We handle baggage at several airports and build much of our own ramp equipment. Our staff still push luggage carts by hand, and we need a walk-behind electric tug to move them in trains.

1. Sixty tugs a year, at a middle price: sturdy, nothing for show.
2. It tows 3,000 kg of unbraked carts on the level, and 900 kg up a 5% ramp, on dry concrete.
3. The electrical system is 24 V with 3 kW of drive power in all, like our other vehicles. It reaches at least 7 km/h, with a slower setting of 6 km/h at most.
4. One charge lasts an eight-hour mixed shift, including one hour of full-load towing. It recharges in place within 12 hours from a 220 V socket.
5. It couples to our carts without anyone stepping between. Their 25 mm cross tube lies 250 mm above the floor, give or take 10 mm, between 30 mm square uprights 550 mm apart, in the same plane. It also takes drawbar eyes: 25 mm hole, 55 mm outside, 20 mm thick, centred 185 mm up.
6. At most 1,200 mm long with the handle parked, 800 mm wide, 1,250 mm high and 320 kg. Ground clearance is at least 40 mm. Uncoupled, it turns within a 2 m circle.
7. Let go, it stops and holds on the ramp. It must not pin its operator against a wall. It has an emergency stop, and a dead tug can be pushed away.
8. It works in rain, from 0 to 40 °C.
9. Wearing parts come from ordinary trade stock, and our mechanics can remove the drive whole.
10. We have sheet-metal, welding, machining and coating shops. Suppliers offer castings, forgings, mouldings, printed plastics, extrusions, springs, gears, rubber and electronics.

The designer's answer:

## What the train asks of the tyres

I take rolling resistance as 2.2% of weight and the tug as 280 kg. On the level, 3,280 kg × 9.81 × 0.022 = 710 N at the tyres. On the 5% ramp, 1,180 kg × 9.81 × 0.072 = 830 N. Motors can supply that easily; grip is harder to find in so light a vehicle.

A single driven and steered front wheel would be simplest. It would carry about 40% of the weight, 1,100 N, and the drawbar's pull would lighten it further. With a friction coefficient of 0.63, it slips at about 580 N and fails on the level. Two driven rear wheels carry the other 60%, and the pull presses them down. They reach about 1,300 N, so the rear wheels drive and one front wheel steers.

## Fitting two motors around the axle

One motor with a differential would lose its pull when either wheel slips. Two 1,500 W motors avoid that, and they can run at different speeds in a turn.

The tyres are 240 × 100 mm, with 370 mm between them. Two motors in line with the axle, 135 mm long with 43 mm brakes, take 356 mm and leave no room for gears. I put them ahead of and above the axle, on a central gear case. Three spur stages span 57 + 78 + 80 = 215 mm. That leaves 215 − 120 − 80 = 15 mm between tyre and motor body.

The ratio is 57/19 × 55/23 × 45/19 = 17.0. At 3,000 rpm the tug does 8 km/h. A motor's 4.8 N m becomes 75 N m at the wheel at 92% efficiency; the ramp needs 830 × 0.12 / 2 = 50 N m.

Gears and shafts must survive the 190 N m peak. On the last pair, 190 / 0.056 = 3,400 N acts on 24 mm of module 2.5 teeth. That is about 180 MPa at the pinion's tooth root, so the gears are case-hardened 16MnCr5. Each wheel shaft runs in 6205 and 6207 ball bearings. The 6207 sits close to the wheel, because the tyre's middle overhangs it by 87.5 mm.

## A drive that drops out whole

The grey iron case is sand-cast, with walls of 9 mm at its rims and 1.5° of draft outside, from its middle plane. A welded case would need more work before its bearing seats could be bored. Both gear trains share one oil bath, and the same cover, shafts and gears fit either side.

The unit hangs between two 10 mm drive plates. Welded frames vary, so there are nominally 2 mm of shim at each side. Saddles on the plates centre the axle housings and carry the wheel load. With wheels, hubs and cables off, eight M10 bolts release the drive downward.

## Plate where it carries, sheet where it covers

At sixty a year, press tools and moulds would not pay. The chassis is laser-cut S235: an 8 mm bulkhead, an 8 mm battery floor and a 10 mm rear wall, welded together. Threads go straight into the plates. The side panels and nose cover are 2 mm folded sheet on M6 screws.

The two 12 V, 130 Ah batteries weigh 76 kg. The drive fills the space between the wheels, so they stand above it, under a hinged lid. That raises the centre of gravity.

Rain enters the seam between lid and nose deck. A gutter strip below keeps it off the switchgear in the nose and leads it out at the sides.

## Steering and the handle

A 30 mm stem of 42CrMo4 turns in two 30206 taper bearings. If a kerb pushes back with the front wheel's whole load, 1,100 N × 0.206 m = 226 N m bends the stem just below its lower bearing, at 85 MPa. The fork swings 165° each way to a fixed stop.

The handle tilts through 64°. A gas spring raises it when released, and two cam switches block the drive near both ends. A belly button at its tip reverses the tug away from a trapped operator. The button holds its switch pressed at rest and releases it when pushed, so a hard push cannot crush the switch.

The head's shell, cover, button and throttle wings are printed in PA12. Hollow grips and cable ways would need complicated moulds.

## Catching a cart without stepping behind it

A pin alone would need a person between tug and cart. I use two flared forks for the cross tube, with a sprung hook beside each. The flares accept a tube 12.5 mm high or low. The hook's pivot lies 8 mm below the tube's centre, so pulling draws the hook shut. Blocks at the ends of the cross bar keep the cart's uprights square.

Drawbar eyes go on a separate 20 mm pin. A 50 × 15 mm web holds its lower jaw. If that jaw took all 1,300 N, the web would see 1,300 × 85 / 1,875 = 59 MPa.

## Power and signals

Full power draws about 3,000 / 0.8 / 24 = 156 A, so the main cables are 35 mm² behind a 200 A fuse. A dual inverter sits on an aluminium plate on the bulkhead. Batteries, motors, brakes, inverter, charger, bearings and switches are bought.

The emergency stop opens the main contactor and cuts the brakes' supply, which closes them. The head cable runs inside the handle and down through the steering collar, with a loop under the deck for the sweep. Its 10 mm plug passes the collar's 11 mm hole.

## Order of building

Weld and coat the chassis first. Fit charger and inverter, then lift in the drive, built on the bench. Fork, front wheel, switchgear, batteries and panels follow, then the coupling and rear wheels. The cabled handle goes on after the deck. The nose cover closes last, because the head cable is plugged in through the open nose.

## Check against the brief

1. **Volume and price:** the processes suit 60 a year; not costed, so the price has to be worked out before release.
2. **Towing:** 710 and 830 N are needed against about 1,300 N of dry grip. Met by calculation; the pull is to be tested. A full 3,000 kg on 5% would need 2,300 N and is not possible.
3. **Power and speed:** met for the tug alone, with 24 V, 2 × 1,500 W, 8 km/h and a 6 km/h key position. Trains must be held to 3 km/h, for the reason given below; whether the 7 km/h was meant for them too must be asked.
4. **Shift and charge:** an hour at full load would take about 2 kWh at 8 km/h. At the trains' 3 km/h it takes 710 × 0.83 / 0.7 = 840 Wh, if slow motors bring the efficiency down to 0.7. Of a nominal 3.1 kWh, lead batteries give about 80% at such a current, 2.5 kWh; to last, they should give only 80% of that each day, 2.0 kWh. That leaves 1.2 kWh for the other seven hours, or 170 W on average. Whether this is enough depends on the runs: the whole shift is to be tested. Charging 130 Ah at 15 A takes 8.7 hours plus the final taper, also to be tested.
5. **Coupling:** met for the eye's size, and for a tube at its nominal height; missed for a tube 10 mm higher or lower, and for keeping hands out of the gap. With a tube 10 mm off, the flares must shift cart or tug by 7.5 mm, which is to be tested; a high tube would lift the driven wheels, the only ones with brakes. The forks' slots must grow to 25 + 2 × 10 = 45 mm, and the hooks with them, pivoted lower. With its pivot 10 mm down, a hook would be lifted 45° by a high tube, past the 42° where its spring holds it open, so hook, spring and release have to be worked out together. Releasing the hooks, or setting the pin, takes a hand between tug and cart. That risks crushing it: levers at the tug's side must work both, and a self-locking catch replace the linch pin. The pin has 24 mm in front of it; the eye needs 20 mm, including its play.
6. **Size:** met at 1,058 mm long, 700 mm wide over the strap anchors, 1,098 mm high and 46 mm clear under the gear case and the bulkhead's feet. The mass is 280 kg, to be weighed. With the inner wheel stopped, the outer grip sweeps a 1.7 m circle: met.
7. **Safety:** each 8 N m brake gives 136 N m at its wheel, so grip sets the holding limit. The emergency stop is met. The handle's return, ramp holding, the belly button and pushing with released brakes are to be tested.
8. **Weather:** open. The mains inlet has no lid and needs a sealing one; the 1.5 mm gap between deck and steering collar needs a seal. After that, rain and heat are to be tested, and the batteries' output at 0 °C.
9. **Service:** met for the drive, which comes out whole, and for bearings and seals, which are standard sizes. Whether wheels and brakes can be had from stock is to be confirmed.

There are two weak spots. At 6 km/h a full train carries 4.6 kJ; its push lightens the rear wheels, and with about 800 N of braking grip it needs up to 5.7 m to stop, so long trains must be led slowly. Switches that feel the cart's tube in the forks and the eye on the tow pin must make the inverter hold coupled trains to 3 km/h, which needs 1.4 m, or to less if braking tests ask for it. This limit is missed so far: where the switches can sit, safe from the tube's knocks, has to be worked out. The high batteries on three wheels also limit side stability. The parts' masses put the centre of gravity about 370 mm up and 130 mm inside the line from front to rear wheel, so the tug tips at about 19° of lean. The bulkhead's two bent feet reach down to 46 mm, level with the gear case, and 213 mm outside that line, so they touch the floor at about 12°. Feet that ended 149 mm up would touch only at 35°, too late. At 8 km/h, turns tighter than 2.22² / (9.81 × 130 / 370) = 1.4 m in radius are enough to tip it, so the inverter must slow the tug as the steering angle grows; that is still to be worked out. Whether the feet also catch the tug in a sharp turn at full speed is to be tested.

The model that follows has no side levers, self-locking catch, wider slots, speed switches, slowing in turns, inlet lid or collar seal yet. They hold up any release; the test of a whole shift holds up the series.

design.py (build123d, millimetres) builds the pieces and their assembly, and ends with product, the parts list, where each made piece names the folder of its shop programs. Its other words: bodies: what moves as one, the first standing still; joins: how the copies of a body hold; joints: a tree, each at 0 in the pose drawn; stops: copies that meet at the end of a range; loops: pins that close a linkage; couples: gears, screws, belts and cables; followers: pushed along until they touch; rolls: how it runs on the floor; springs: their two ends; cables: drawn only; order: each copy with the way it comes from, and how far; show: about six seconds of the product at work; along: threaded on before the wire is fixed; carries: the load of its use; yearly: how many are made in a year; spec: the ratings, loads, sizes and flows of such a product; drives: what moves each axis. Part 1 of 5:

FILE: design.py
"""Walk-behind electric tug for airport luggage carts: 3000 kg towed, 24 V, two 1500 W AC motors."""

import functools
import math

from build123d import *


# Body. The nose points to -y, y = 0 is the bulkhead's front face, "near" is the side at -x.
BODY_W = 560
BOX_L = 385
TOP_Z = 675
SKIRT_Z = 225
NOSE_L = 245
NOSE_W = 245
NOSE_Z = 258
NOSE_GAP = 6  # open seam between nose cover and side panels
FACET_ANGLE = 57
SHEET = 2
BEND_R = 2
PANEL_TOP = TOP_Z - 3
PANEL_RETURN = 30
PANEL_SCREW_X = 262
PANEL_SCREW_Z = (290, 450, 610)
FACET_SCREW = 270  # along a facet, from its front corner
NOSE_SCREW_Z = 460
DECK_T = 4
DECK_SINK = 9  # for ISO 10642 M4
SEAL_GAP, SEAL_T = 4, 6  # foam, squeezed by a third
SEAL_W = 12
GUTTER_W, GUTTER_T = 14, 8  # under the seam behind the deck
STOP_AT = (-130, -82)
GAUGE_AT = (130, -72)
KEY_AT = (200, 630)  # along the far facet, height
INLET_AT = (60, 440)  # along the far facet, height: in the closed bay between nose floor and shelf
BUTTON_HOLE = 22.5  # IEC 60947-5-1 panel hole
GAUGE_HOLE = 52.5  # for a 52 mm instrument
INLET_HOLE = (27.5, 32)  # cut-out of a fused IEC 60320 C14 snap-in inlet
REAR_PANEL = (496, 364)  # width, lower edge
REAR_SCREWS = [(x, z) for x in (-215, 215) for z in (390, 640)]
VENT_Z = range(480, 601, 24)

# Battery lid
HINGE_X = -260
HINGE_L = 360
HINGE_LEAF = (20, 1.5)
HINGE_KNUCKLE = 6
HINGE_Z = TOP_Z + HINGE_KNUCKLE / 2
HINGE_HOLE = 11  # from the pin
HINGE_SCREW_Y = (42, 142, 242, 342)
LID_FRONT = 10
LID_RIM = 20
LID_GAP, LID_SEAL_T, LID_SEAL_W = 3, 4.5, 6  # soft foam, squeezed by a third
SILL_Z = TOP_Z - SHEET - LID_GAP
LID_OPEN = 95
LOCK_AT = (240, 90)
LOCK_CAM_T, LOCK_RAMP = 4, (6, 2)  # the ramp's run and rise: it draws the lid down on its foam
LID_EYE = (52, 657)  # x, z of the strut's eye on the lid
LID_LUG_Y, LID_LUG_T, LID_LUG_L = 16, 10, 60
STRUT_FOOT_X = -190
LID_STRUT_SIZE = (365, 150)  # length and stroke of a 6/15 gas spring

# Chassis
FRAME_W = 550
BULKHEAD_T = 8
BULKHEAD_Z = 163
FOOT_X = (145, 262)  # the bulkhead's two bent feet
FOOT_BEND = (75, 75, 12, 38)  # height, angle, radius, leg: the feet end level with the gear case, and catch the tug before it tips
PLATE = 10
WALL_Y = BOX_L - SHEET - PLATE  # inner face of the rear wall
WALL_Z = 228
FLOOR_Z = 360  # underside of the battery floor
FLOOR_T = 8
FLOOR_WINDOW = (110, 120, 15)  # four of them lighten the floor
NOSE_FLOOR_Z = 365  # its edge takes the lower facet screws
SHELF_Z = 535  # its edge takes the upper facet screws
SHELF_TOP = SHELF_Z + PLATE
RAIL = 16
POST_D = 16
DECK_POSTS = [(-236, -27), (236, -27), (-95, -215), (95, -215)]
BIG_BUSH, SMALL_BUSH = 50, 30  # holes for cable bushes
PHASE_X, PHASE_Y, PHASE_Z = 105, -120, 305  # where the motor leads pass nose floor and bulkhead
FEED_X, FEED_Z = 78, 624  # where the battery leads pass the bulkhead
DROP_AT = (152, -151)  # where they pass the shelf
SIGNAL_AT = (75, -150)
RISER_AT = (215, -50)
MAINS_AT = (215, 290)
EARTH_AT = (232, 440)
EARTH_STUD_AT = (25, 480)  # inside the far facet

# Drive. Its own frame has z along the axle, outward, and x toward the motor.
AXLE_Y, AXLE_Z = 470, 120
TYRE_W, TYRE_X = 100, 185  # width, inner face
RIM_D = 138
DRIVE_ANGLE = 33
LIFT_ANGLE = 261  # the way the drive is lowered out of the chassis
STAGE_1 = (1.5, 19, 57)  # module, pinion, wheel
STAGE_2 = (2, 23, 55)
STAGE_3 = (2.5, 19, 45)
BACKLASH = 0.12
SHAFT_3_X = STAGE_3[0] * sum(STAGE_3[1:]) / 2
SHAFT_2_X = SHAFT_3_X + STAGE_2[0] * sum(STAGE_2[1:]) / 2
MOTOR_X = SHAFT_2_X + STAGE_1[0] * sum(STAGE_1[1:]) / 2
CASE_L, CASE_R, CASE_WALL = 180, 72, 9
CASE_FACE, CASE_BOSS, CASE_WEB = 71, 18, 5  # from the middle plane
CASE_DRAFT = 1.5
LUG_R, LUG_ON = 9, 71
H7, N7 = 0.02, -0.02  # seats of outer rings: one that stands still slides in, one that turns is pressed
CASE_SEATS = [(0, 52 + H7, 15.5), (SHAFT_3_X, 47 + H7, 14), (SHAFT_2_X, 47 + H7, 14)]  # x, bore, depth: a floating 6205, and two 6204
CASE_DOWEL = (30, 12)  # length, depth in the case: it guides the cover before the bearings meet their seats
COVER_JACKS = [(120, -70), (120, 70)]  # M6 screws here bear on the case's rim and lift the cover off its sealant
SEAT_RELIEF, LEAD_IN = 38, 0.5
OIL_WAYS = [(x, y) for x in (40, 120) for y in (-42, 42)]  # through the web, so that both gear trains share one oil bath
DRAIN_ANGLE, DRAIN_R = 120, 52  # the case's lowest point, and the oil way beside it
COVER_T = 18
COVER_FACE = CASE_FACE + COVER_T
MOTOR_D, MOTOR_L, MOTOR_PILOT = 160, 135, 50
MOTOR_FLANGE = (134, 184, 12)
MOTOR_HOLES = [(x, y) for x in (-55, 55) for y in (-80, 80)]
GLAND_R, GLAND_Z, SENSOR_Z = 130, (41, 65, 89), 116
BRAKE_D, BRAKE_L, BRAKE_PCD = 103, 42.8, 90
RELEASE_R, RELEASE_SWING = 110, 35  # the brake's hand lever points forward, and is pulled down from under the skirt
HOUSING_D, HOUSING_PILOT, HOUSING_PCD, HOUSING_END = 116, 62, 94, 162
SHIM_T = 2  # the drive's room at each side, filled once it is in; 1 to 3, to suit the welded frame
HANGER_X = HOUSING_END + SHIM_T
HUB_HOLE, SHAFT_SLOT = 54, 36  # in the drive plates and the shims
SADDLE = [(42, 30), (42, 50), (25, 76)]  # across and above the axle
SEAL_Z, BEARING_Z, HUB_Z, DISC_Z = 128, 139, 156, 216
WHEEL_PCD, HUB_PILOT, DISC_T = 76, 46, 5
WHEEL_1_Z, WHEEL_2_Z, WHEEL_3_Z = 44, 21, 44
WHEEL_FACE, WHEEL_3_FACE = 20, 24
# Turned pieces: where they start, then each diameter with the place where it ends.
MOTOR_PINION = (43, [(31.5, 65), (20, 79), (16.02, 109)])
SECOND_SHAFT = (4.5, [(20.01, 18), (26, 20), (50, 42), (32, 44), (25.03, 71), (20.01, 84.5)])
THIRD_SHAFT = (4.5, [(20.01, 18), (25.03, 41), (32, 43), (52.5, 69), (26, 71), (20.01, 84.5)])
WHEEL_SHAFT = (3.5, [(25.01, 18), (30.03, 68), (40, BEARING_Z), (35.01, 155), (29.98, 220), (20, 257)])
WHEEL_SHAFT_RELIEF = (17.6, 220, 224)
HOUSING = (81, [(HOUSING_PILOT - 0.04, COVER_FACE), (HOUSING_D, HOUSING_END)])
HOUSING_BORE = (81, [(46, SEAL_Z), (62, BEARING_Z), (72, HOUSING_END)])  # seal 40 x 62 x 7, bearing 6207
PILOT_GROOVE = (58.8, 83, 85.7)  # squeezes an O-ring 58 x 2 by a fifth
MOTOR_GROOVE = (47.6, -4.2, -2.2)  # the same for an O-ring 47 x 1.5
HOUSING_GROOVE = (75, HUB_Z, HUB_Z + 2.65)  # DIN 472 circlip 72
HUB = (HUB_Z, [(45, 160), (50, 202), (100, DISC_Z), (HUB_PILOT - 0.2, 222)])
HUB_BORE = (HUB_Z, [(30, 222)])
# DIN 6885 keys: shaft diameter, width, height, length, middle along the shaft, depth in the shaft
PINION_KEY = (16, 5, 5, 20, 95, 3)
KEY_1 = (25, 8, 7, 18, WHEEL_1_Z + 10.5, 4)
KEY_2 = (25, 8, 7, 18, WHEEL_2_Z + 9.5, 4)
KEY_3 = (30, 8, 7, 18, WHEEL_3_Z + 12, 4)
HUB_KEY = (30, 8, 7, 32, 192, 4)
STEM_KEY = (25, 8, 7, 32, 670, 4)

# Steering
STEER_Y = -130
STEER_SWEEP = 165
FRONT_R, FRONT_W, FRONT_RIM = 115, 66, 104
FRONT_HUB = 72
FORK_GAP, LEG_T, LEG_W, LEG_TAPER_Z, LEG_R = 92, 8, 100, 140, 22
CROWN_Z, CROWN_T = 240, 12
STOP_T, STOP_PIN = 15, (20, 50)
STOP_R = (STOP_T + STOP_PIN[0]) / 2 / math.sin(math.radians(180 - STEER_SWEEP))
CONE_Z = (324, 587)  # backs of the two inner rings 30206
CONE_T = 17.25
CAP_T = 3.5
STEM = (CROWN_Z, [(30, CROWN_Z + CROWN_T), (40, CONE_Z[0] - CAP_T), (30.02, 342), (29.98, 606), (28, 645), (24.98, 690)])
STEM_THREAD = (586, 606)  # M30 x 1.5
HEAD_TUBE = (CONE_Z[0], [(76, CONE_Z[1])])
CUP_SEAT = 61.96  # P7 for the cups of 62
HEAD_TUBE_BORE = (CONE_Z[0], [(CUP_SEAT, CONE_Z[0] + CONE_T), (56, CONE_Z[1] - CONE_T), (CUP_SEAT, CONE_Z[1])])
DUST_CAP = (0, [(76, CAP_T - 1.5), (40, CAP_T)])
DUST_CAP_BORE = (0, [(30.1, CAP_T)])
AXLE_FLATS = 24
FRONT_AXLE = (-60, [(30, -54), (19.97, 52), (16, 80)])
FRONT_AXLE_RELIEF = (13, 52, 56)
RING_Z = 608  # magnet ring of the steering sensor
SENSOR_POSTS = [(x, STEER_Y - 52) for x in (-12, 12)]
COLLAR = (645, [(56, 677), (64, 695)])
COLLAR_BORE = (645, [(25, 695)])
CHEEK_Z, CHEEK_FOOT, CHEEK_PLAY = 692, 54, 0.04  # one slot across the collar holds both cheeks in line
COLLAR_CABLE, CABLE_HOLE, CABLE_FLANGE = 20.5, 11, 12.5  # the head cable's plug passes through
SET_SCREW_Z = 682

# Tiller. The arm's frame has z along the arm from the pivot, and x forward.
PIVOT_Z = 734
LEAN = 7
TILT = 64  # fully lowered, the tiller still sweeps over lid and stop button
ARM_L, ARM_W, ARM_T = 222, 56, 3
ARM_FRONT, ARM_BACK, ARM_NECK, ARM_HEEL = 30, -36, -4, -26
WEB_Z = 32  # the front wall starts here and leaves the clevis free
CHEEK_T, CHEEK_Y, CHEEK_SCREW = 18, 14.5, 17
CAM_R, LOBE_R = 23.5, 26.4
CAM_DWELL, CAM_RAMP = 2, 12  # degrees from each end of the tilt
CRANK_R, CRANK_ANGLE = 22, 137
SPRING_TOP = (14, 168)
TILLER_STRUT_SIZE = (185, 60)  # length and stroke of a 6/15 gas spring
SWITCH_AT = (6.8, 40.8)  # its roller stands 0.5 off the cam's low part
SWITCH_SET = 1.2  # each way in the arm's slots: on the lobe, a switch is set 0.4 past its click
NECK_SCREWS = [(13, 192), (13, 212)]
PIVOT_PIN = (-31, [(24, -28), (15.98, 33)])
PIVOT_GROOVE = (12, 28.7, 30.05)  # DIN 6799 clip 12
SPRING_PIN = (-30, [(12, -28), (7.97, 32)])
SPRING_GROOVE = (6, 28.7, 29.45)  # DIN 6799 clip 6

# Subminiature microswitch with a roller lever
SWITCH_L = 19.8  # case length
SWITCH_H = 10.2  # case height
SWITCH_T = 6.4  # case thickness
SWITCH_BELOW = 2.9  # mounting holes above the case's foot
SWITCH_PITCH = 9.5  # between the mounting holes
SWITCH_HOLE = 2.35  # mounting hole
SWITCH_PX = -2.5  # plunger from the middle, along x
SWITCH_PD = 2  # plunger diameter
SWITCH_TX = [-8, 0.8, 8]  # terminals along x
SWITCH_TERM_W = 3.2  # terminal width
SWITCH_TERM_L = 6.4  # terminal length
SWITCH_TERM_T = 0.5  # terminal thickness
SWITCH_EYE = 1.6  # hole in the terminal
SWITCH_HINGE = (-8.6, 7.6)  # of the lever
SWITCH_LEVER = (16, 3.6, 12.5, 10.5)  # length, width, slope at rest, swing
SWITCH_ROLLER = (4.8, 3.4)  # diameter, axis above the lever
SWITCH_HELD = 9  # the lever's turn when it is pressed 2.4: midway between switching, at 2, and its stop, at 2.8

# Control head. Its frame has x along the head from the throttle axis, and y across.
THROTTLE_Y, THROTTLE_Z, HEAD_ANGLE = -287, 1056, 32
HEAD_ROWS = [(-160, 52, 2, 38, 14), (-152, 68, -10, 44, 17), (-133, 78, -20, 48, 18), (-90, 84, -27, 50, 18), (-45, 84, -35, 49, 18), (-18, 84, -39, 46, 18)]  # x, width, low, high, corner
ROOM_ROWS = [(-154, 48, 4, 34, 11), (-149, 58, -6, 39, 13), (-133, 70, -16, 44, 14), (-90, 76, -23, 46, 14), (-50, 76, -29, 45, 14)]
NECK_ROWS = [(ARM_L, ARM_NECK, ARM_FRONT, ARM_W, 6), (238, -5, 34, 58, 8), (256, -8, 46, 62, 12)]  # along the arm: z, back, front, width, corner
HEAD_SPLIT = 20
GRIP_D, GRIP_BEND = 24, 18
GRIP_WALL = 3.5
GRIP_PATH = [(0, 45, 0), (0, 62, 0), (-42, 136, -8), (-86, 122, -8), (-118, 28, 4)]
WEB_T, WEB_X = 18, -20  # a web behind each wing carries the grip's front end and stops the wing
WEB_EDGE = [(-12, 80), (-56, 40)]
BUTTON_R, BUTTON_W, BUTTON_WALL, BUTTON_WRAP, BUTTON_TRAVEL = 42, 62, 3.5, 112, 3
TENON_L, TENON_W, NECK_CABLE = 40, 49.6, 6
NECK_WAY = (12, 20)  # a plug passes beside the other lead
DRUM_R, DRUM_W, POCKET_X, POCKET_W, POCKET_Z = 32, 54, 21, 40, -17.2
# At rest the button's tail holds the belly switch pressed. A push of 1 lets it go, and no push can crush it.
BELLY_SWITCH_AT = (-26, 6.8)
CARRIER_X, CARRIER_Y = (-50, -30, -22), (-3.5, 5, 19.5)  # an L under the switch
CARRIER_T, CARRIER_Z, CARRIER_SCREW = 7, POCKET_Z - 3, (-43, 12)
CARRIER_SET = 1.5  # each way in its slot: the switch is set 0.4 past its click
BELLY_SWITCH_Z = CARRIER_Z + CARRIER_T + SWITCH_T
TAIL_Y, TAIL_Z, TAIL_T = (-9, 3), (-13, -7), 4
HOOD_R, HOOD_X = 36, (-48, -17)  # the cover reaches over the switch, up to the button's lip
TONGUE_X, TONGUE = 28, (14, 8)  # guides the button and stops it on the shell
BELLY_SPRING = (9, 0.7, 24, 37, 17)  # outer, wire, from x, to x, at y
BELLY_FREE, BELLY_COILS = 17, 4  # both give 8 N at rest and 15 N at the stop
WING_R, WING_Y, WING_T, WING_SWING = 38, 31.6, 12, 30
WING_INSERT = 13  # from the axis
THROTTLE_BUSH = (10, 21, 31)  # diameter, and from where to where across the head
SENSOR_SWING = 35
HEAD_CLIP_X = -124
RIB_X, RIB_T, LEAD_Y, LEAD_Z = -75, 3, (0, 13), 4  # a rib holds the sockets of the head cable and the tiller switches' lead
LEAD_SOCKET, LEAD_PLUG = (8, 14), (10, 26, 7)  # IEC 61076-2-104 M8: length behind and before the flange; diameter, length, thread
THROTTLE_SHAFT = (8, 86, 3.2)  # diameter, length, flat from the axis
THROTTLE_TAB = (-21, -15.5)
COVER_SCREWS = [(x, y) for x in (-124, -66) for y in (-24, 24)]
HORN_BUTTON_AT = (-96, 49)  # x, height of its seat

# Coupling
BAR, BAR_WALL, BAR_L, BAR_Y, BAR_Z = 30, 3, 646, 570, 262
STRUT_X = 228
COUPLING_FOOT = (40, 96, 8, 33)  # width, height, thickness, screws from the middle
JAW_L, JAW_W, JAW_T = 100, 90, 6  # the blocks at the bar's ends bear on the cart's uprights and keep it square
JAW_SCREWS = [(x, JAW_W - 16) for x in (-33, -11, 11, 33)]
ANCHOR_AT = (JAW_W - 31, 21)  # y from the bar's front, z from its underside; takes the strap that lashes the nested carts together
HITCH_W, HITCH_PIN_Y, HITCH_GAP = 60, 55, 80  # it ends ahead of the cart's tube, and a drawbar swings under the latches
HITCH_WEB_W, HITCH_WEB_T, HITCH_WEB_Y = 50, 15, 6  # the web that carries the lower jaw; y from the bar's front
TOW_PIN = (-114, [(20, 0), (36, 6), (16, 46), (32, 56)])
TOW_CONE = (10, 15)  # the tip's diameter and the taper's length: it finds an eye that lies 7 aside
LINCH_Z, LINCH_HOLE, LINCH_OPEN, LINCH_PULL = -107, 6.5, 170, 80  # DIN 11023 linch pin 6 through the tow pin

# Two cart latches beside the hitch. A flared fork takes the cart's 25 mm cross tube, and a sprung hook rides over it and drops in behind.
# Their sizes run rearward and upward from the hook's pivot. It lies below the tube's centre, so that the pull draws the hook shut.
LATCH_X = 80  # a fork's inner face
HOOK_PIVOT = (66, -20)  # from the bar's front and underside
TUBE_SLOT, TUBE_AT = 30, (42, 8)
FLARE = (52, 72, 10)  # from, to, wider by this much above and below
PRONG_TIP, FORK_HEEL, FORK_TOE = 8, (14, -42), (-60, 10)  # the toe is welded under the cross bar
HOOK_R, HOOK_BORE, HOOK_TAIL, HOOK_TOP = 15, 10.1, (-52, 12), 48
HOOK_THROAT, CLAW_TIP, CLAW_RAMP = (25, 57, 25), 4, 32  # front, rear and top of the throat; the ramp rises at 45 degrees
HOOK_OPEN = 70  # past 42 degrees its spring is over centre and holds it open
HOOK_SHOULDER, HOOK_SHIM = 12, 1.5
HOOK_POST, FORK_POST = (48, 48), (30, 270)  # radius and angle of the spring's two pins
POST_PIN, POST_NECK, HOOK_POST_L, FORK_POST_L = 8, 4, 28, 40  # diameter, neck from the tip, lengths
HOOK_SPRING = (9, 1.2, 34, 55)  # outer, wire, coils, free length inside its eyes, which hang round the necks of the two pins

# Electrics
BATTERY = (410, 175, 230)
BATTERY_Y, BATTERY_GAP, POST_AT = 190.5, 2, (170, 46)
TRAY = (420, 360, 30)
TRAY_SCREWS = [(x, y) for x in (-150, 150) for y in (-120, 120)]
MAT_T = 4
BATTERY_Z = FLOOR_Z + FLOOR_T + SHEET + MAT_T
BATTERY_TOP = BATTERY_Z + BATTERY[2]
CLAMP, ROD_X, PLUG_SCREW_X = (480, 50, 8), 225, 21
CHARGER, CHARGER_Z = (150, 110, 90), 290
CHARGER_SCREWS = [(x, z) for x in (-60, 60) for z in (-40, 40)]
COOLER, INVERTER_Z = (380, 150, 6), 455
INVERTER_SCREWS = [(x, z) for x in (-176, 176) for z in (-58, 58)]
SOCKET_Y, POWER_Z, MOTOR_Z, FEEDBACK_Z, PHASE_PITCH = -72, 485, 425, 450, 16
FUSE_POST_AT, FUSE_PITCH, TERMINAL_Z = (-FEED_X, -55), 61, 616
CONTACTOR_AT, CONTACTOR_PITCH, CONTACTOR_FEET = (-FEED_X, -133.5), 35, 42
HORN_AT = (-180, -55)
FUSE_BLOCK_AT, FUSE_BLOCK, FUSE_BLOCK_FEET = (-15, -68), (50, 30, 22), 32
LOOP_CLIP_AT, CLIP_SCREW = (62, -132), 11  # holds the fixed end of the head cable's loop
BOARD, BOARD_AT, BOARD_LIFT = (110, 70, 1.6), (150, -50), 10
BOARD_HOLE = 3.2
BOARD_HOLES = [(x, y) for x in (-50, 50) for y in (-30, 30)]
BOARD_PLUGS = {"supply": (-37, 28), "coil": (-23, 28), "stop": (-9, 28), "key": (7, 28), "gauge": (21, 28), "charger": (33, 28),
               "inverter": (-26, -28), "head": (8, -28), "steering": (28, -28), "horn": (39, -28)}

# Depths of blind holes
EDGE_THREAD, DECK_THREAD, RAIL_THREAD, ANCHOR_THREAD, JAW_THREAD = 12, 10, 8, 15, 16
CASE_THREAD, HANGER_THREAD, CHEEK_THREAD, DOWEL_DEPTH = 15, 18, 14.5, 13

# Standard parts
PITCH = {2: 0.4, 3: 0.5, 4: 0.7, 5: 0.8, 6: 1, 8: 1.25, 10: 1.5, 12: 1.75, 16: 2}
CLEAR = {2: 2.4, 3: 3.4, 4: 4.5, 5: 5.5, 6: 6.6, 8: 9, 10: 11, 12: 13.5}
CAP_HEAD = {2: (3.8, 1.5), 3: (5.5, 2.5), 4: (7, 3), 5: (8.5, 4), 6: (10, 5), 8: (13, 6), 10: (16, 8)}  # ISO 4762: head, key
BUTTON_HEAD = {4: (7.6, 2.2, 2.5), 6: (10.5, 3.3, 4)}  # ISO 7380: head, height, key
HEX_HEAD = {8: (13, 5.3), 10: (16, 6.4), 12: (18, 7.5)}  # ISO 4017: across flats, height
NUT = {2: (4, 1.6, 1.6), 4: (7, 3.2, 5), 5: (8, 4.7, 4.7), 8: (13, 6.8, 9.2), 16: (24, 14.8, 19.6), 20: (30, 18, 24)}  # across flats, hexagon, over the insert
WASHER = {2: (2.2, 5, 0.3), 8: (8.4, 16, 1.6), 10: (10.5, 20, 2), 16: (17, 30, 3), 20: (21, 44, 8)}  # ISO 7089; the M20 is a heavy washer DIN 7349, which bridges the hub's bore
TERMINAL_BOLTS, SPRING_WASHER = {"Terminal bolt": 16, "Fuse bolt": 20}, (14.8, 2)  # DIN 6900 bolts M8 with captive spring washer
BEARINGS = {6204: (20, 47, 14), 6205: (25, 52, 15), 6207: (35, 72, 17)}

UP = (Align.CENTER, Align.CENTER, Align.MIN)
DOWN = (Align.CENTER, Align.CENTER, Align.MAX)
X, Y, Z = Vector(1, 0, 0), Vector(0, 1, 0), Vector(0, 0, 1)
SIDES = (-1, 1)


def sin(degrees):
    return math.sin(math.radians(degrees))


def cos(degrees):
    return math.cos(math.radians(degrees))


def polar(radius, degrees, x=0, y=0):
    return (x + radius * cos(degrees), y + radius * sin(degrees))


def circle_of(diameter, count, start=0):
    return [polar(diameter / 2, start + 360 * k / count) for k in range(count)]


def at(origin, z=Z, x=None):
    return Location(Plane(origin, x_dir=x, z_dir=z))


def point(frame, x=0, y=0, z=0):
    return (frame * Pos(x, y, z)).position


def way(frame, x=0, y=0, z=0):
    return point(frame, x, y, z) - point(frame)


def upright(y):
    """A plate across the tug: its x and y are the tug's x and z, its thickness runs forward from y."""
    return at((0, y, 0), -Y, X)


def facet(side, along, z):
    """On the outside of a nose facet, with z pointing out of it."""
    run = Vector(side * cos(FACET_ANGLE), sin(FACET_ANGLE), 0)
    return at(Vector(side * NOSE_W / 2, -NOSE_L, z) + run * along, (side * sin(FACET_ANGLE), -cos(FACET_ANGLE), 0), run * side)


def nose_half_width(y, inset=0):
    return NOSE_W / 2 + (NOSE_L + y) * cos(FACET_ANGLE) / sin(FACET_ANGLE) - inset / sin(FACET_ANGLE)


def nose_plan(inset, back, front_inset=None):
    front = -NOSE_L + (inset if front_inset is None else front_inset)
    return [(side * nose_half_width(y, inset), y) for side, y in ((-1, back), (-1, front), (1, front), (1, back))]


def mirrored(half):
    """An outline that is symmetric about x = 0, from its half at +x."""
    return [*half, *((-x, y) for x, y in reversed(half))]


def stepped(start, steps, bore=False, edge=0.5):
    """(radius, z) along a turned surface, with a chamfer on each outer corner."""
    out = -1 if bore else 1
    radius = steps[0][0] / 2
    points = [(radius - out * edge, start), (radius, start + edge)]
    for (d, z), (next_d, _) in zip(steps, steps[1:]):
        radius, next_radius = d / 2, next_d / 2
        if abs(next_radius - radius) < 1.2 * edge:
            points += [(radius, z), (next_radius, z)]
        elif out * next_radius > out * radius:
            points += [(radius, z), (next_radius - out * edge, z), (next_radius, z + edge)]
        else:
            points += [(radius, z - edge), (radius - out * edge, z), (next_radius, z)]
    d, z = steps[-1]
    return points + [(d / 2, z - edge), (d / 2 - out * edge, z)]


def half_section(outside, bore=None):
    inside = stepped(*bore, bore=True) if bore else [(0, outside[0]), (0, outside[1][-1][1])]
    with BuildSketch(Plane.XZ) as section:
        Polygon(*stepped(*outside), *reversed(inside), align=None)
    return section.sketch


def half_section_of_bore(bore):
    with BuildSketch(Plane.XZ) as section:
        Polygon((0, bore[0]), *stepped(*bore, bore=True), (0, bore[1][-1][1]), align=None)
    return section.sketch


def ring(outer, inner, low, high):
    with BuildPart() as part:
        with BuildSketch(Plane.XY.offset(low)):
            Circle(outer / 2)
            Circle(inner / 2, mode=Mode.SUBTRACT)
        extrude(amount=high - low)
    return part.part


def block(x, y, z):
    """A box between two values on each axis."""
    return Solid.make_box(x[1] - x[0], y[1] - y[0], z[1] - z[0], Plane((x[0], y[0], z[0])))


def widened(span, play):
    return (span[0] - play, span[-1] + play)


def drilled(d, depth, thread=None):
    """A blind hole down from z = 0 with the drill's point; with thread, tapped that deep."""
    core = (d - PITCH[d]) / 2 if thread else d / 2
    mouth = [(d / 2, 0), (d / 2, -thread), (core, -thread)] if thread else [(core, 0)]
    with BuildPart() as hole:
        with BuildSketch(Plane.XZ):
            Polygon((0, 0), *mouth, (core, -depth), (0, -depth - core * 0.6), align=None)
        revolve(axis=Axis.Z)
    return hole.part


def tapped(d, thread):
    return drilled(d, thread + 3 * PITCH[d], thread)


def keyseat(key):
    d, width, _, length, middle, depth = key
    with BuildPart() as seat:
        with BuildSketch(Plane.YZ.offset(d / 2 - depth)):
            with Locations((0, middle)):
                SlotOverall(length, width, rotation=90)
        extrude(amount=depth + 1)
    return seat.part


def keyway_reach(key):
    return key[0] / 2 - key[5] + key[2] + 0.3


def keyway(key, low, high):
    return block((0, keyway_reach(key)), (-key[1] / 2, key[1] / 2), (low, high))


def gear_outline(module, teeth):
    """A 20 degree involute gear with a tooth on +x."""
    pitch = module * teeth / 2
    base, root, tip = pitch * cos(20), pitch - 1.25 * module, pitch + module

    def involute(radius):
        angle = math.acos(min(base / radius, 1))
        return math.tan(angle) - angle

    def flank(radius, side):
        half = (math.pi * module / 2 - BACKLASH) / (2 * pitch) + involute(pitch) - involute(radius)
        return polar(radius, side * math.degrees(half))

    first, step = max(base, root), 360 / teeth
    radii = [first + (tip - first) * (k / 5) ** 1.5 for k in range(6)]
    tooth = [Edge.make_spline([Vector(flank(r, side)) for r in radii]) for side in SIDES]
    tooth += [Edge.make_line(flank(root, side), flank(base, side)) for side in SIDES if root < base]
    tooth.append(Edge.make_three_point_arc(flank(tip, -1), (tip, 0), flank(tip, 1)))
    tooth.append(Edge.make_three_point_arc(flank(root, 1), polar(root, step / 2), Vector(flank(root, -1)).rotate(Axis.Z, step)))
    return Face(Wire([edge.rotate(Axis.Z, k * step) for k in range(teeth) for edge in tooth]))


def fold(a, b, angle, radius, leg, t):
    """A bend and its leg on the edge a to b of a sheet from z = 0 to t, outward to the right; a positive angle folds up."""
    a, b = Vector(a), Vector(b)
    along = (b - a).normalized()
    turn, centre = math.copysign(1, angle), t + radius if angle > 0 else -radius

    def spot(r, degrees, run=0):
        return (r * sin(degrees) + run * cos(degrees), centre - turn * (r * cos(degrees) - run * sin(degrees)))

    size = abs(angle)
    with BuildPart() as flange:
        with BuildSketch(Plane(a, x_dir=along.cross(Z), z_dir=-along)):
            with BuildLine():
                for r in (radius, radius + t):
                    ThreePointArc(spot(r, 0), spot(r, size / 2), spot(r, size))
                Polyline(spot(radius, size), spot(radius, size, leg), spot(radius + t, size, leg), spot(radius + t, size))
                Line(spot(radius, 0), spot(radius + t, 0))
            make_face()
        extrude(amount=(b - a).length, dir=along)
    return flange.part


def cut_holes(d, spots):
    with BuildSketch() as holes:
        with Locations(*spots):
            Circle(d / 2)
    return holes.sketch


def lofted(rows):
    with BuildPart() as body:
        for x, width, low, high, corner in rows:
            with BuildSketch(Plane.YZ.offset(x)):
                with Locations((0, (low + high) / 2)):
                    RectangleRounded(width, high - low, corner)
        loft()
    return body.part


# Frames
DRIVES = [at((0, AXLE_Y, AXLE_Z), X * side, (0, -cos(DRIVE_ANGLE), sin(DRIVE_ANGLE))) for side in SIDES]
MOTORS = [drive * Pos(MOTOR_X, 0, COVER_FACE) for drive in DRIVES]
STEER = Pos(0, STEER_Y, 0)
FRONT = at((0, STEER_Y, FRONT_R), -X, -Y)
CLEVIS = at((0, STEER_Y, PIVOT_Z), -X, -Y)
ARM = at((0, STEER_Y, PIVOT_Z), (0, -sin(LEAN), cos(LEAN)), (0, -cos(LEAN), -sin(LEAN)))
HEAD = at((0, THROTTLE_Y, THROTTLE_Z), (0, sin(HEAD_ANGLE), cos(HEAD_ANGLE)), (0, -cos(HEAD_ANGLE), sin(HEAD_ANGLE)))
NECK = HEAD.inverse() * ARM
NOSE = at((0, -NOSE_L, 0), Y, -X)
BAR_FRAME = Pos(0, BAR_Y, BAR_Z)

CASE_SCREWS = [*((x, side * LUG_ON) for x in (0, CASE_L / 2, CASE_L) for side in SIDES), *(polar(LUG_ON, side * 150) for side in SIDES), *(polar(LUG_ON, side * 30, CASE_L) for side in SIDES)]
CASE_DOWELS = [(CASE_L / 4, side * LUG_ON) for side in SIDES]
OIL_PLUG_R = CASE_R + 1
OIL_PLUGS = [at((0.75 * CASE_L, -OIL_PLUG_R, 35), -Y), at((*polar(OIL_PLUG_R, DRAIN_ANGLE), 35), (*polar(1, DRAIN_ANGLE), 0))]  # filler and drain, M12 x 1.5
WEB_HOLES = [*OIL_WAYS, polar(DRAIN_R, DRAIN_ANGLE)]
HANGER_SCREWS = [polar(HOUSING_PCD / 2, 180 - DRIVE_ANGLE + 90 * k, AXLE_Y, AXLE_Z) for k in range(4)]
COUPLING_SCREWS = [(side * STRUT_X, BAR_Z + BAR / 2 + k * COUPLING_FOOT[3]) for side in SIDES for k in SIDES]
CRANK = (CRANK_R * sin(CRANK_ANGLE), CRANK_R * cos(CRANK_ANGLE))
COLLAR_SCREWS = [(side * CHEEK_Y, k * CHEEK_SCREW) for side in SIDES for k in SIDES]
BACK_SLOPE = math.degrees(math.atan2(ARM_NECK - ARM_BACK, ARM_L))
OPEN_EYE = Vector(HINGE_X, HINGE_Z) + (Vector(LID_EYE) - Vector(HINGE_X, HINGE_Z)).rotate(Axis.Z, LID_OPEN)
STRUT_FOOT = (STRUT_FOOT_X, OPEN_EYE.Y - math.sqrt(LID_STRUT_SIZE[0] ** 2 - (OPEN_EYE.X - STRUT_FOOT_X) ** 2))
STRUT_SEAT_Y = LID_LUG_Y + LID_LUG_T
STRUT_BOSS_L = STRUT_SEAT_Y - BULKHEAD_T
NOSE_POST_L = NOSE_L - SHEET + STEER_Y - HEAD_TUBE[1][0][0] / 2
DECK_POST_L = TOP_Z - DECK_T - SHELF_TOP
RAIL_L = WALL_Y - BULKHEAD_T
STRUT_TUBE_L = BAR_Y - WALL_Y - PLATE - COUPLING_FOOT[2]


# Chassis
def make_bulkhead():
    bend_z, angle, radius, leg = FOOT_BEND
    inner, outer = FOOT_X
    with BuildPart() as plate:
        with BuildSketch():
            Polygon(*mirrored([(inner, BULKHEAD_Z), (inner, bend_z), (outer, bend_z), (outer, SKIRT_Z), (FRAME_W / 2, SKIRT_Z + 13), (FRAME_W / 2, TOP_Z - 1)]), align=None)
            add(cut_holes(BIG_BUSH, [(side * PHASE_X, PHASE_Z) for side in SIDES]), mode=Mode.SUBTRACT)
            add(cut_holes(SMALL_BUSH, [MAINS_AT, *((side * FEED_X, FEED_Z) for side in SIDES)]), mode=Mode.SUBTRACT)
            for d, spots in BULKHEAD_HOLES:
                add(cut_holes(d, spots), mode=Mode.SUBTRACT)
        extrude(amount=BULKHEAD_T)
        for left, right in ((-outer, -inner), (inner, outer)):
            add(fold((left, bend_z), (right, bend_z), angle, radius, leg, BULKHEAD_T))
    return plate.part


PANEL_SCREWS = [(side * PANEL_SCREW_X, z) for side in SIDES for z in PANEL_SCREW_Z]
BULKHEAD_HOLES = [(6, [*PANEL_SCREWS, *((x, INVERTER_Z + z) for x, z in INVERTER_SCREWS)]), (5, [EARTH_AT]), (CLEAR[6], [(x, CHARGER_Z + z) for x, z in CHARGER_SCREWS])]
WALL_HOLES = [(6, [*PANEL_SCREWS, *REAR_SCREWS]), (10, COUPLING_SCREWS)]
FLOOR_HOLES = [(6, [(x, BATTERY_Y + y) for x, y in TRAY_SCREWS]), (8, [(side * ROD_X, BATTERY_Y) for side in SIDES])]
CONTACTOR_SCREWS = [(CONTACTOR_AT[0], CONTACTOR_AT[1] + k * CONTACTOR_FEET) for k in SIDES]
BOARD_POSTS = [(BOARD_AT[0] + x, BOARD_AT[1] + y) for x, y in BOARD_HOLES]
FUSE_BLOCK_SCREWS = [(FUSE_BLOCK_AT[0] + k * FUSE_BLOCK_FEET, FUSE_BLOCK_AT[1]) for k in SIDES]
CLIP_POST = (LOOP_CLIP_AT[0] - CLIP_SCREW, LOOP_CLIP_AT[1])
SHELF_HOLES = [(3, BOARD_POSTS), (4, [*SENSOR_POSTS, CLIP_POST]), (5, CONTACTOR_SCREWS + FUSE_BLOCK_SCREWS), (6, [HORN_AT]), (8, [FUSE_POST_AT])]
NOSE_FLOOR_HOLES = [(4, [DROP_AT])]  # the mains lead's clip; a driver reaches it through the bush above
FLOOR_BUSHES = [(side * PHASE_X, PHASE_Y) for side in SIDES]
SHELF_BUSHES = [*((side * DROP_AT[0], DROP_AT[1]) for side in SIDES), SIGNAL_AT, RISER_AT]
EDGE_SCREWS = [facet(side, FACET_SCREW, PLATE / 2) * Pos(0, 0, -SHEET) for side in SIDES]


def make_rear_wall():
    notch = HANGER_X + PLATE + 0.2
    with BuildPart() as plate:
        with BuildSketch():
            Polygon(*mirrored([(notch, FLOOR_Z), (notch, WALL_Z), (FRAME_W / 2, WALL_Z), (FRAME_W / 2, SILL_Z)]), align=None)
            with Locations((0, (VENT_Z[0] + VENT_Z[-1]) / 2)):
                RectangleRounded(390, 200, 20, mode=Mode.SUBTRACT)  # airs the batteries
            for d, spots in WALL_HOLES:
                add(cut_holes(d, spots), mode=Mode.SUBTRACT)
        extrude(amount=PLATE)
    return plate.part


def make_battery_floor():
    with BuildPart() as plate:
        with BuildSketch():
            with Locations((0, BULKHEAD_T + RAIL_L / 2)):
                Rectangle(FRAME_W, RAIL_L)
                with GridLocations(140, 150, 2, 2):
                    RectangleRounded(*FLOOR_WINDOW, mode=Mode.SUBTRACT)
            for d, spots in FLOOR_HOLES:
                add(cut_holes(d, spots), mode=Mode.SUBTRACT)
        extrude(amount=FLOOR_T)
    return plate.part


def make_drive_plate():
    radius = HOUSING_D / 2 + 4
    with BuildPart() as plate:
        with BuildSketch():
            with BuildLine():
                Polyline(polar(radius, 30, AXLE_Y, AXLE_Z), (WALL_Y + 25, FLOOR_Z), (260, FLOOR_Z), (260, 332), (330, 332), (WALL_Y + 3, 275), (WALL_Y + 3, 190), polar(radius, 205, AXLE_Y, AXLE_Z))
                CenterArc((AXLE_Y, AXLE_Z), radius, 205, 185)
            make_face()
            with Locations((AXLE_Y, AXLE_Z)):
                Circle(HUB_HOLE / 2, mode=Mode.SUBTRACT)
                Rectangle(2 * radius, SHAFT_SLOT, rotation=180 - LIFT_ANGLE, align=(Align.MIN, Align.CENTER), mode=Mode.SUBTRACT)  # lets the wheel shaft in
            add(cut_holes(CLEAR[10], HANGER_SCREWS), mode=Mode.SUBTRACT)
        extrude(amount=PLATE)
    return plate.part


def make_drive_saddle():
    """The axle housing is lifted against it; it centres the drive on its bolts and carries the wheel's load."""
    with BuildPart() as saddle:
        with BuildSketch():
            Polygon(*mirrored(SADDLE), align=None)
            Circle(HOUSING_D / 2 + 0.1, mode=Mode.SUBTRACT)
        extrude(amount=PLATE)
    return saddle.part


def make_drive_shim():
    with BuildPart() as shim:
        with BuildSketch():
            with Locations((AXLE_Y, AXLE_Z)):
                Circle(HOUSING_D / 2)
                Circle(HUB_HOLE / 2, mode=Mode.SUBTRACT)
                Rectangle(HOUSING_D, SHAFT_SLOT, rotation=-LIFT_ANGLE, align=(Align.MIN, Align.CENTER), mode=Mode.SUBTRACT)
            add(cut_holes(CLEAR[10], HANGER_SCREWS), mode=Mode.SUBTRACT)
        extrude(amount=SHIM_T)
    return shim.part


def nose_outline(front_inset):
    """Between the facets, and notched round the side panels' returns."""
    notch, back = BODY_W / 2 - PANEL_RETURN - 2, -SHEET - 0.5
    _, _, front, rear = nose_plan(SHEET, back, front_inset)
    return mirrored([front, rear, (notch, back), (notch, 0)])


def nose_plate():
    with BuildSketch() as plan:
        Polygon(*nose_outline(10), align=None)
        add(cut_holes(HEAD_TUBE[1][0][0] + 0.4, [(0, STEER_Y)]), mode=Mode.SUBTRACT)
    return plan.sketch


def make_gutter_strip():
    """With the deck's seal and the bulkhead it makes a channel, which drains at the two seams beside the nose."""
    with BuildPart() as strip:
        with BuildSketch():
            Polygon(*nose_outline(NOSE_L - GUTTER_W), align=None)
        extrude(amount=GUTTER_T)
    return strip.part


def make_nose_floor():
    with BuildPart() as plate:
        with BuildSketch():
            add(nose_plate())
            add(cut_holes(BIG_BUSH, FLOOR_BUSHES), mode=Mode.SUBTRACT)
            for d, spots in [(SMALL_BUSH, [RISER_AT]), *NOSE_FLOOR_HOLES]:
                add(cut_holes(d, spots), mode=Mode.SUBTRACT)
        extrude(amount=PLATE)
        with Locations(*EDGE_SCREWS):
            add(tapped(6, EDGE_THREAD), mode=Mode.SUBTRACT)
    return plate.part


def make_nose_shelf():
    with BuildPart() as plate:
        with BuildSketch():
            add(nose_plate())
            for d, spots in [(SMALL_BUSH, SHELF_BUSHES), *SHELF_HOLES]:
                add(cut_holes(d, spots), mode=Mode.SUBTRACT)
        extrude(amount=PLATE)
        with Locations(*EDGE_SCREWS):
            add(tapped(6, EDGE_THREAD), mode=Mode.SUBTRACT)
    return plate.part


def make_head_tube():
    with BuildPart() as tube:
        revolve(half_section(HEAD_TUBE, HEAD_TUBE_BORE), Axis.Z)
    return tube.part


def make_steering_stop():
    """A gusset under the nose floor; the fork's pin meets it from either side."""
    tip = STEER_Y + 45
    with BuildPart() as gusset:
        with BuildSketch():
            Polygon((0, NOSE_FLOOR_Z), (tip, NOSE_FLOOR_Z), (tip, 262), (0, 262), align=None)
            with Locations((0, NOSE_FLOOR_Z)):
                Circle(15, mode=Mode.SUBTRACT)  # clears the floor's weld
        extrude(amount=STOP_T)
    return gusset.part


def make_nose_post():
    with BuildPart() as post:
        Cylinder(POST_D / 2, NOSE_POST_L, align=DOWN)
        add(tapped(6, EDGE_THREAD), mode=Mode.SUBTRACT)
    return post.part


def make_deck_post():
    with BuildPart() as post:
        Cylinder(POST_D / 2, DECK_POST_L, align=DOWN)
        add(tapped(4, DECK_THREAD), mode=Mode.SUBTRACT)
    return post.part


def make_strut_boss():
    with BuildPart() as boss:
        Cylinder(POST_D / 2, STRUT_BOSS_L, align=DOWN)
        Hole(3)
    return boss.part


HINGE_RAIL_X = HINGE_X - 1 - RAIL / 2
RAIL_HOLES = [(HINGE_X - HINGE_HOLE - HINGE_RAIL_X, y - BULKHEAD_T, 0) for y in HINGE_SCREW_Y]


def make_hinge_rail():
    with BuildPart() as rail:
        Box(RAIL, RAIL_L, RAIL, align=(Align.CENTER, Align.MIN, Align.MAX))
        with Locations(*RAIL_HOLES):
            add(tapped(4, RAIL_THREAD), mode=Mode.SUBTRACT)
    return rail.part


def make_lock_rail():
    with BuildPart() as rail:
        Box(RAIL, RAIL_L, RAIL, align=(Align.CENTER, Align.MIN, Align.MAX))
    return rail.part


# Covers
def make_side_panel():
    half, set_back = (BOX_L + SHEET) / 2 - SHEET - BEND_R, SHEET + BEND_R
    with BuildPart() as panel:
        add(block((-half, half), (SKIRT_Z, PANEL_TOP), (0, SHEET)))
        add(fold((half, SKIRT_Z), (half, PANEL_TOP), 90, BEND_R, PANEL_RETURN - set_back, SHEET))
        add(fold((-half, PANEL_TOP), (-half, SKIRT_Z), 90, BEND_R, PANEL_RETURN - set_back, SHEET))
        with Locations(*[at((0, z, BODY_W / 2 - PANEL_SCREW_X), X) for z in PANEL_SCREW_Z]):
            Cylinder(3.5, 2 * BOX_L, mode=Mode.SUBTRACT)
    return panel.part


NOSE_SCREWS = [*(facet(side, FACET_SCREW, z + PLATE / 2) for side in SIDES for z in (NOSE_FLOOR_Z, SHELF_Z)), at((0, -NOSE_L, NOSE_SCREW_Z), -Y)]
KEY_SWITCH, INLET = facet(1, *KEY_AT), facet(1, *INLET_AT)


def make_nose_cover():
    set_back = (SHEET + BEND_R) * math.tan(math.radians(FACET_ANGLE / 2))
    half, leg, top = NOSE_W / 2 - set_back, (NOSE_L - NOSE_GAP) / sin(FACET_ANGLE) - set_back, TOP_Z - DECK_T - SEAL_GAP
    own = NOSE.inverse()
    with BuildPart() as cover:
        add(block((-half, half), (NOSE_Z, top), (0, SHEET)))
        add(fold((half, NOSE_Z), (half, top), FACET_ANGLE, BEND_R, leg, SHEET))
        add(fold((-half, top), (-half, NOSE_Z), FACET_ANGLE, BEND_R, leg, SHEET))
        with Locations(*[own * place for place in NOSE_SCREWS]):
            Cylinder(3.5, 10, mode=Mode.SUBTRACT)
        with Locations(own * KEY_SWITCH):
            Cylinder(BUTTON_HOLE / 2, 10, mode=Mode.SUBTRACT)
        with Locations(own * INLET):
            Box(*INLET_HOLE, 10, mode=Mode.SUBTRACT)
    return cover.part


def make_rear_panel():
    width, low = REAR_PANEL
    with BuildPart() as panel:
        with BuildSketch():
            with Locations((0, (low + PANEL_TOP) / 2)):
                RectangleRounded(width, PANEL_TOP - low, 2)
            with Locations(*[(x, z) for x in (-70, 70) for z in VENT_Z]):
                SlotOverall(120, 6, mode=Mode.SUBTRACT)
            add(cut_holes(7, REAR_SCREWS), mode=Mode.SUBTRACT)
        extrude(amount=SHEET)
    return panel.part


def make_deck():
    with BuildPart() as deck:
        with BuildSketch():
            Polygon(*nose_plan(-2, -3), align=None)
            fillet(vertices(), 3)
            for d, spot in ((COLLAR[1][0][0] + 3, (0, STEER_Y)), (BUTTON_HOLE, STOP_AT), (GAUGE_HOLE, GAUGE_AT)):
                add(cut_holes(d, [spot]), mode=Mode.SUBTRACT)
        extrude(amount=DECK_T)
        with Locations(*[(x, y, DECK_T) for x, y in DECK_POSTS]):
            CounterSinkHole(CLEAR[4] / 2, DECK_SINK / 2, counter_sink_angle=90)
    return deck.part


def make_deck_seal():
    with BuildPart() as seal:
        with BuildSketch():
            Polygon(*nose_plan(-1.5, -NOSE_GAP), align=None)
            Polygon(*nose_plan(SEAL_W - 1.5, -GUTTER_W), align=None, mode=Mode.SUBTRACT)
        extrude(amount=SEAL_T)
    return seal.part


def make_lid():
    set_back = SHEET + BEND_R
    left, right = HINGE_X + 1, BODY_W / 2 + 1 + SHEET - set_back
    front, rear = LID_FRONT + set_back, BOX_L + 1 + SHEET - set_back
    leg, stop = LID_RIM - set_back, FRAME_W / 2 - RAIL - 9
    with BuildPart() as lid:
        with BuildSketch():
            Polygon((left, front), (left + 14, front), (left + 14, front + 3), (left + 17, front + 3), (left + 17, front), (stop, front), (stop, front + 3), (stop + 3, front + 3), (stop + 3, LID_FRONT),
                    (right - 3, LID_FRONT), (right - 3, front), (right, front), (right, rear - 3), (right - 3, rear - 3), (right - 3, rear), (left, rear), align=None)
            add(cut_holes(CLEAR[4], [(HINGE_X + HINGE_HOLE, y) for y in HINGE_SCREW_Y]), mode=Mode.SUBTRACT)
            with Locations(LOCK_AT):
                add(lock_section(0.3), mode=Mode.SUBTRACT)
        extrude(amount=SHEET)
        add(fold((left + 17, front), (stop, front), -90, BEND_R, leg, SHEET))
        add(fold((right, front), (right, rear - 3), -90, BEND_R, leg, SHEET))
        add(fold((right - 3, rear), (left, rear), -90, BEND_R, leg, SHEET))
    return lid.part


def lock_section(play):
    """The double-D of a 19 mm cam lock."""
    with BuildSketch() as section:
        Circle((19 + play) / 2)
        Rectangle(16 + play, 22, mode=Mode.INTERSECT)
    return section.sketch


def make_lid_lug():
    high = TOP_Z - SHEET - LID_EYE[1]
    with BuildPart() as lug:
        with BuildSketch():
            with BuildLine():
                Polyline(*mirrored([polar(11, -50), (LID_LUG_L / 2, high - 3), (LID_LUG_L / 2, high)]))
                CenterArc((0, 0), 11, 230, 80)
            make_face()
            Circle(3, mode=Mode.SUBTRACT)
        extrude(amount=LID_LUG_T)
    return lug.part


def make_lid_seal():
    """It cushions the lid on the lock rail and the rear wall; the battery box stays vented."""
    left, outer, front, rear = HINGE_X + 20, FRAME_W / 2 - 1, LID_FRONT + 8, WALL_Y + PLATE - 1
    with BuildPart() as seal:
        with BuildSketch():
            Polygon((outer, rear), (left, rear), (left, rear - LID_SEAL_W), (outer - LID_SEAL_W, rear - LID_SEAL_W), (outer - LID_SEAL_W, front), (outer, front), align=None)
        extrude(amount=LID_SEAL_T)
    return seal.part

# Drive
def case_body(face):
    """The casting with its two faces this far from the middle plane."""
    inner = CASE_R - CASE_WALL
    lean, pocket_lean = math.tan(math.radians(CASE_DRAFT)), math.tan(math.radians(CASE_DRAFT + 0.5))
    grow, deep = CASE_FACE * lean, face - CASE_WEB
    with BuildPart() as pocket:
        with BuildSketch(Plane.XY.offset(CASE_WEB)):
            with Locations((CASE_L / 2, 0)):
                SlotCenterToCenter(CASE_L, 2 * (inner - (CASE_FACE - CASE_WEB) * pocket_lean))
        extrude(amount=deep, taper=-CASE_DRAFT - 0.5)
        for x, bore, _ in CASE_SEATS:
            with Locations((x, 0, CASE_WEB)):
                Cone(bore / 2 + 9.5, bore / 2 + 9, CASE_BOSS - CASE_WEB, align=UP, mode=Mode.SUBTRACT)
        fillet(pocket.edges().group_by(Axis.Z)[0], 3)
    with BuildPart() as case:
        with BuildSketch():
            with Locations((CASE_L / 2, 0)):
                SlotCenterToCenter(CASE_L, 2 * (CASE_R + grow))
        extrude(amount=face, taper=CASE_DRAFT)
        with Locations(*CASE_SCREWS, *CASE_DOWELS):
            Cone(LUG_R + grow, LUG_R + grow - face * lean, face, align=UP)
        add(pocket.part, mode=Mode.SUBTRACT)
        mirror(about=Plane.XY)
    return case.part


def make_gear_case():
    with BuildPart() as case:
        add(case_body(CASE_FACE))
        for side in SIDES:
            for x, bore, depth in CASE_SEATS:
                with Locations(at((x, 0, side * (CASE_BOSS - depth)), Z * side)):
                    Cylinder(bore / 2, depth + 1, align=UP, mode=Mode.SUBTRACT)
                    Cylinder(SEAT_RELIEF / 2, CASE_BOSS, align=DOWN, mode=Mode.SUBTRACT)
                    with Locations((0, 0, depth)):
                        Cone(bore / 2, bore / 2 + LEAD_IN, LEAD_IN, align=DOWN, mode=Mode.SUBTRACT)
            with Locations(*[at((x, y, side * CASE_FACE), Z * side) for x, y in CASE_SCREWS]):
                add(tapped(6, CASE_THREAD), mode=Mode.SUBTRACT)
            with Locations(*[at((x, y, side * CASE_FACE), Z * side) for x, y in CASE_DOWELS]):
                add(drilled(6, DOWEL_DEPTH), mode=Mode.SUBTRACT)
        with Locations(*WEB_HOLES):
            Cylinder(CLEAR[6] / 2, 2 * CASE_WEB, mode=Mode.SUBTRACT)
        with Locations(*OIL_PLUGS):
            Cylinder(6, 30, mode=Mode.SUBTRACT)
    return case.part


def cover_outline():
    with BuildSketch() as outline:
        with Locations((CASE_L / 2, 0)):
            SlotCenterToCenter(CASE_L, 2 * CASE_R)
        with Locations(*CASE_SCREWS, *CASE_DOWELS, *COVER_JACKS):
            Circle(LUG_R + 1)
        with Locations((MOTOR_X, 0)):
            RectangleRounded(*MOTOR_FLANGE)
    return outline.sketch


COVER_TAPPED = [(MOTOR_X + x, y) for x, y in MOTOR_HOLES]
HOUSING_SCREWS, HOUSING_THREAD, HOUSING_DRILL = circle_of(HOUSING_PCD, 4, 45), 12.5, 14.5  # blind, as they lie over the oil
COVER_BORES = [(0, HOUSING_PILOT), (MOTOR_X, MOTOR_PILOT)]
COVER_SEAT = 14.3  # leaves the gear shafts 0.3 of end play
COVER_RELIEF, COVER_DOWEL = 0.6, 6.02
SINK_6, SINK_8 = (11, 6.5), (15, 13.5)  # counterbores


def make_case_cover():
    with BuildPart() as cover:
        extrude(cover_outline(), amount=COVER_T)
        for x, d in COVER_BORES:
            with Locations((x, 0, COVER_T)):
                Hole(d / 2)
                Cone(d / 2, d / 2 + 2 * LEAD_IN, 2 * LEAD_IN, align=DOWN, mode=Mode.SUBTRACT)  # leads the O-ring in
        for x, bore, _ in CASE_SEATS[1:]:
            with Locations((x, 0, 0)):
                Cylinder(bore / 2, COVER_SEAT, align=UP, mode=Mode.SUBTRACT)
                Cylinder(SEAT_RELIEF / 2, COVER_SEAT + COVER_RELIEF, align=UP, mode=Mode.SUBTRACT)
                Cone(bore / 2 + LEAD_IN, bore / 2, LEAD_IN, align=UP, mode=Mode.SUBTRACT)
        with Locations(*[(x, y, COVER_T) for x, y in CASE_SCREWS]):
            CounterBoreHole(CLEAR[6] / 2, SINK_6[0] / 2, SINK_6[1])
        for d, spots in ((COVER_DOWEL, CASE_DOWELS), (8, COVER_TAPPED), (6, COVER_JACKS)):
            with Locations(*[(x, y, COVER_T) for x, y in spots]):
                Hole(d / 2)
        with Locations(*[(x, y, COVER_T) for x, y in HOUSING_SCREWS]):
            add(drilled(8, HOUSING_DRILL, HOUSING_THREAD), mode=Mode.SUBTRACT)
    return cover.part


def teeth_span(turned):
    """From where to where the largest diameter of a turned piece runs."""
    start, steps = turned
    k = steps.index(max(steps))
    return (steps[k - 1][1] if k else start, steps[k][1])


def toothed(stage, teeth, low, high):
    """A spur gear from low to high, its tips chamfered at both ends."""
    tip = stage[0] * (teeth + 2) / 2
    with BuildPart() as gear:
        extrude(Pos(0, 0, low) * gear_outline(stage[0], teeth), amount=high - low, dir=Z)
        with BuildSketch(Plane.XZ):
            for z, inward in ((low, 1), (high, -1)):
                Polygon(*[(tip - 1.5, z - inward), (tip + 1, z - inward), (tip + 1, z + 1.5 * inward)][::inward], align=None)
        revolve(axis=Axis.Z, mode=Mode.SUBTRACT)
    return gear.part


def pinion_shaft(turned, stage, key):
    start, steps = turned
    core = [(d if (d, z) != max(steps) else stage[0] * (stage[1] - 3), z) for d, z in steps]
    with BuildPart() as shaft:
        revolve(half_section((start, core)), Axis.Z)
        add(keyseat(key), mode=Mode.SUBTRACT)
        add(toothed(stage, stage[1], *teeth_span(turned)))
    return shaft.part


def wheel_blank(stage, key, face):
    return (0, [(stage[0] * (stage[2] + 2), face)]), (0, [(key[0], face)])


def gear_wheel(stage, key, face):
    with BuildPart() as bore:
        revolve(half_section_of_bore(wheel_blank(stage, key, face)[1]), Axis.Z)
        add(keyway(key, 0, face))
    with BuildPart() as wheel:
        add(toothed(stage, stage[2], 0, face))
        add(bore.part, mode=Mode.SUBTRACT)
    return wheel.part


def make_motor_pinion():
    return pinion_shaft(MOTOR_PINION, STAGE_1, PINION_KEY)


def make_second_shaft():
    return pinion_shaft(SECOND_SHAFT, STAGE_2, KEY_1)


def make_third_shaft():
    return pinion_shaft(THIRD_SHAFT, STAGE_3, KEY_2)


def make_first_wheel():
    return gear_wheel(STAGE_1, KEY_1, WHEEL_FACE)


def make_second_wheel():
    return gear_wheel(STAGE_2, KEY_2, WHEEL_FACE)


def make_output_wheel():
    return gear_wheel(STAGE_3, KEY_3, WHEEL_3_FACE)


def make_wheel_shaft():
    with BuildPart() as shaft:
        revolve(half_section(WHEEL_SHAFT), Axis.Z)
        add(ring(22, *WHEEL_SHAFT_RELIEF), mode=Mode.SUBTRACT)
        for key in (KEY_3, HUB_KEY):
            add(keyseat(key), mode=Mode.SUBTRACT)
    return shaft.part


def make_axle_housing():
    with BuildPart() as housing:
        revolve(half_section(HOUSING, HOUSING_BORE), Axis.Z)
        add(ring(HOUSING_GROOVE[0], 70, *HOUSING_GROOVE[1:]), mode=Mode.SUBTRACT)
        add(ring(HOUSING_PILOT, *PILOT_GROOVE), mode=Mode.SUBTRACT)
        with Locations(*[(x, y, HOUSING_END) for x, y in HOUSING_SCREWS]):
            CounterBoreHole(CLEAR[8] / 2, SINK_8[0] / 2, SINK_8[1])
        with Locations(*[(x, y, HOUSING_END) for x, y in circle_of(HOUSING_PCD, 4)]):
            add(tapped(10, HANGER_THREAD), mode=Mode.SUBTRACT)
    return housing.part


def make_wheel_hub():
    with BuildPart() as hub:
        revolve(half_section(HUB, HUB_BORE), Axis.Z)
        add(keyway(HUB_KEY, HUB_Z, HUB_BORE[1][0][1]), mode=Mode.SUBTRACT)
        with Locations(*[(x, y, DISC_Z) for x, y in circle_of(WHEEL_PCD, 4, 45)]):
            Hole(6)
    return hub.part


# Steering
def make_fork_crown():
    with BuildPart() as crown:
        with BuildSketch():
            Rectangle(FORK_GAP + 2 * LEG_T, LEG_W)
            with Locations((0, -STOP_R / 2)):
                SlotCenterToCenter(STOP_R, 44, rotation=90)
            Circle(STEM[1][0][0] / 2 + 0.15, mode=Mode.SUBTRACT)
            add(cut_holes(STOP_PIN[0] + 0.3, [(0, -STOP_R)]), mode=Mode.SUBTRACT)
        extrude(amount=CROWN_T)
    return crown.part


def make_fork_leg():
    top, knee = CROWN_Z - FRONT_R, LEG_TAPER_Z - FRONT_R
    with BuildPart() as leg:
        with BuildSketch():
            with BuildLine():
                Polyline(polar(LEG_R, -40), (LEG_W / 2, knee), (LEG_W / 2, top), (-LEG_W / 2, top), (-LEG_W / 2, knee), polar(LEG_R, 220))
                CenterArc((0, 0), LEG_R, 220, 100)
            make_face()
            Circle(10.15, mode=Mode.SUBTRACT)
        extrude(amount=LEG_T)
    return leg.part


def make_stop_pin():
    with BuildPart() as pin:
        Cylinder(STOP_PIN[0] / 2, STOP_PIN[1], align=UP)
    return pin.part


def make_stem():
    with BuildPart() as stem:
        revolve(half_section(STEM), Axis.Z)
        add(keyseat(STEM_KEY), mode=Mode.SUBTRACT)
    return stem.part


def make_dust_cap():
    with BuildPart() as cap:
        revolve(half_section(DUST_CAP, DUST_CAP_BORE), Axis.Z)
    return cap.part
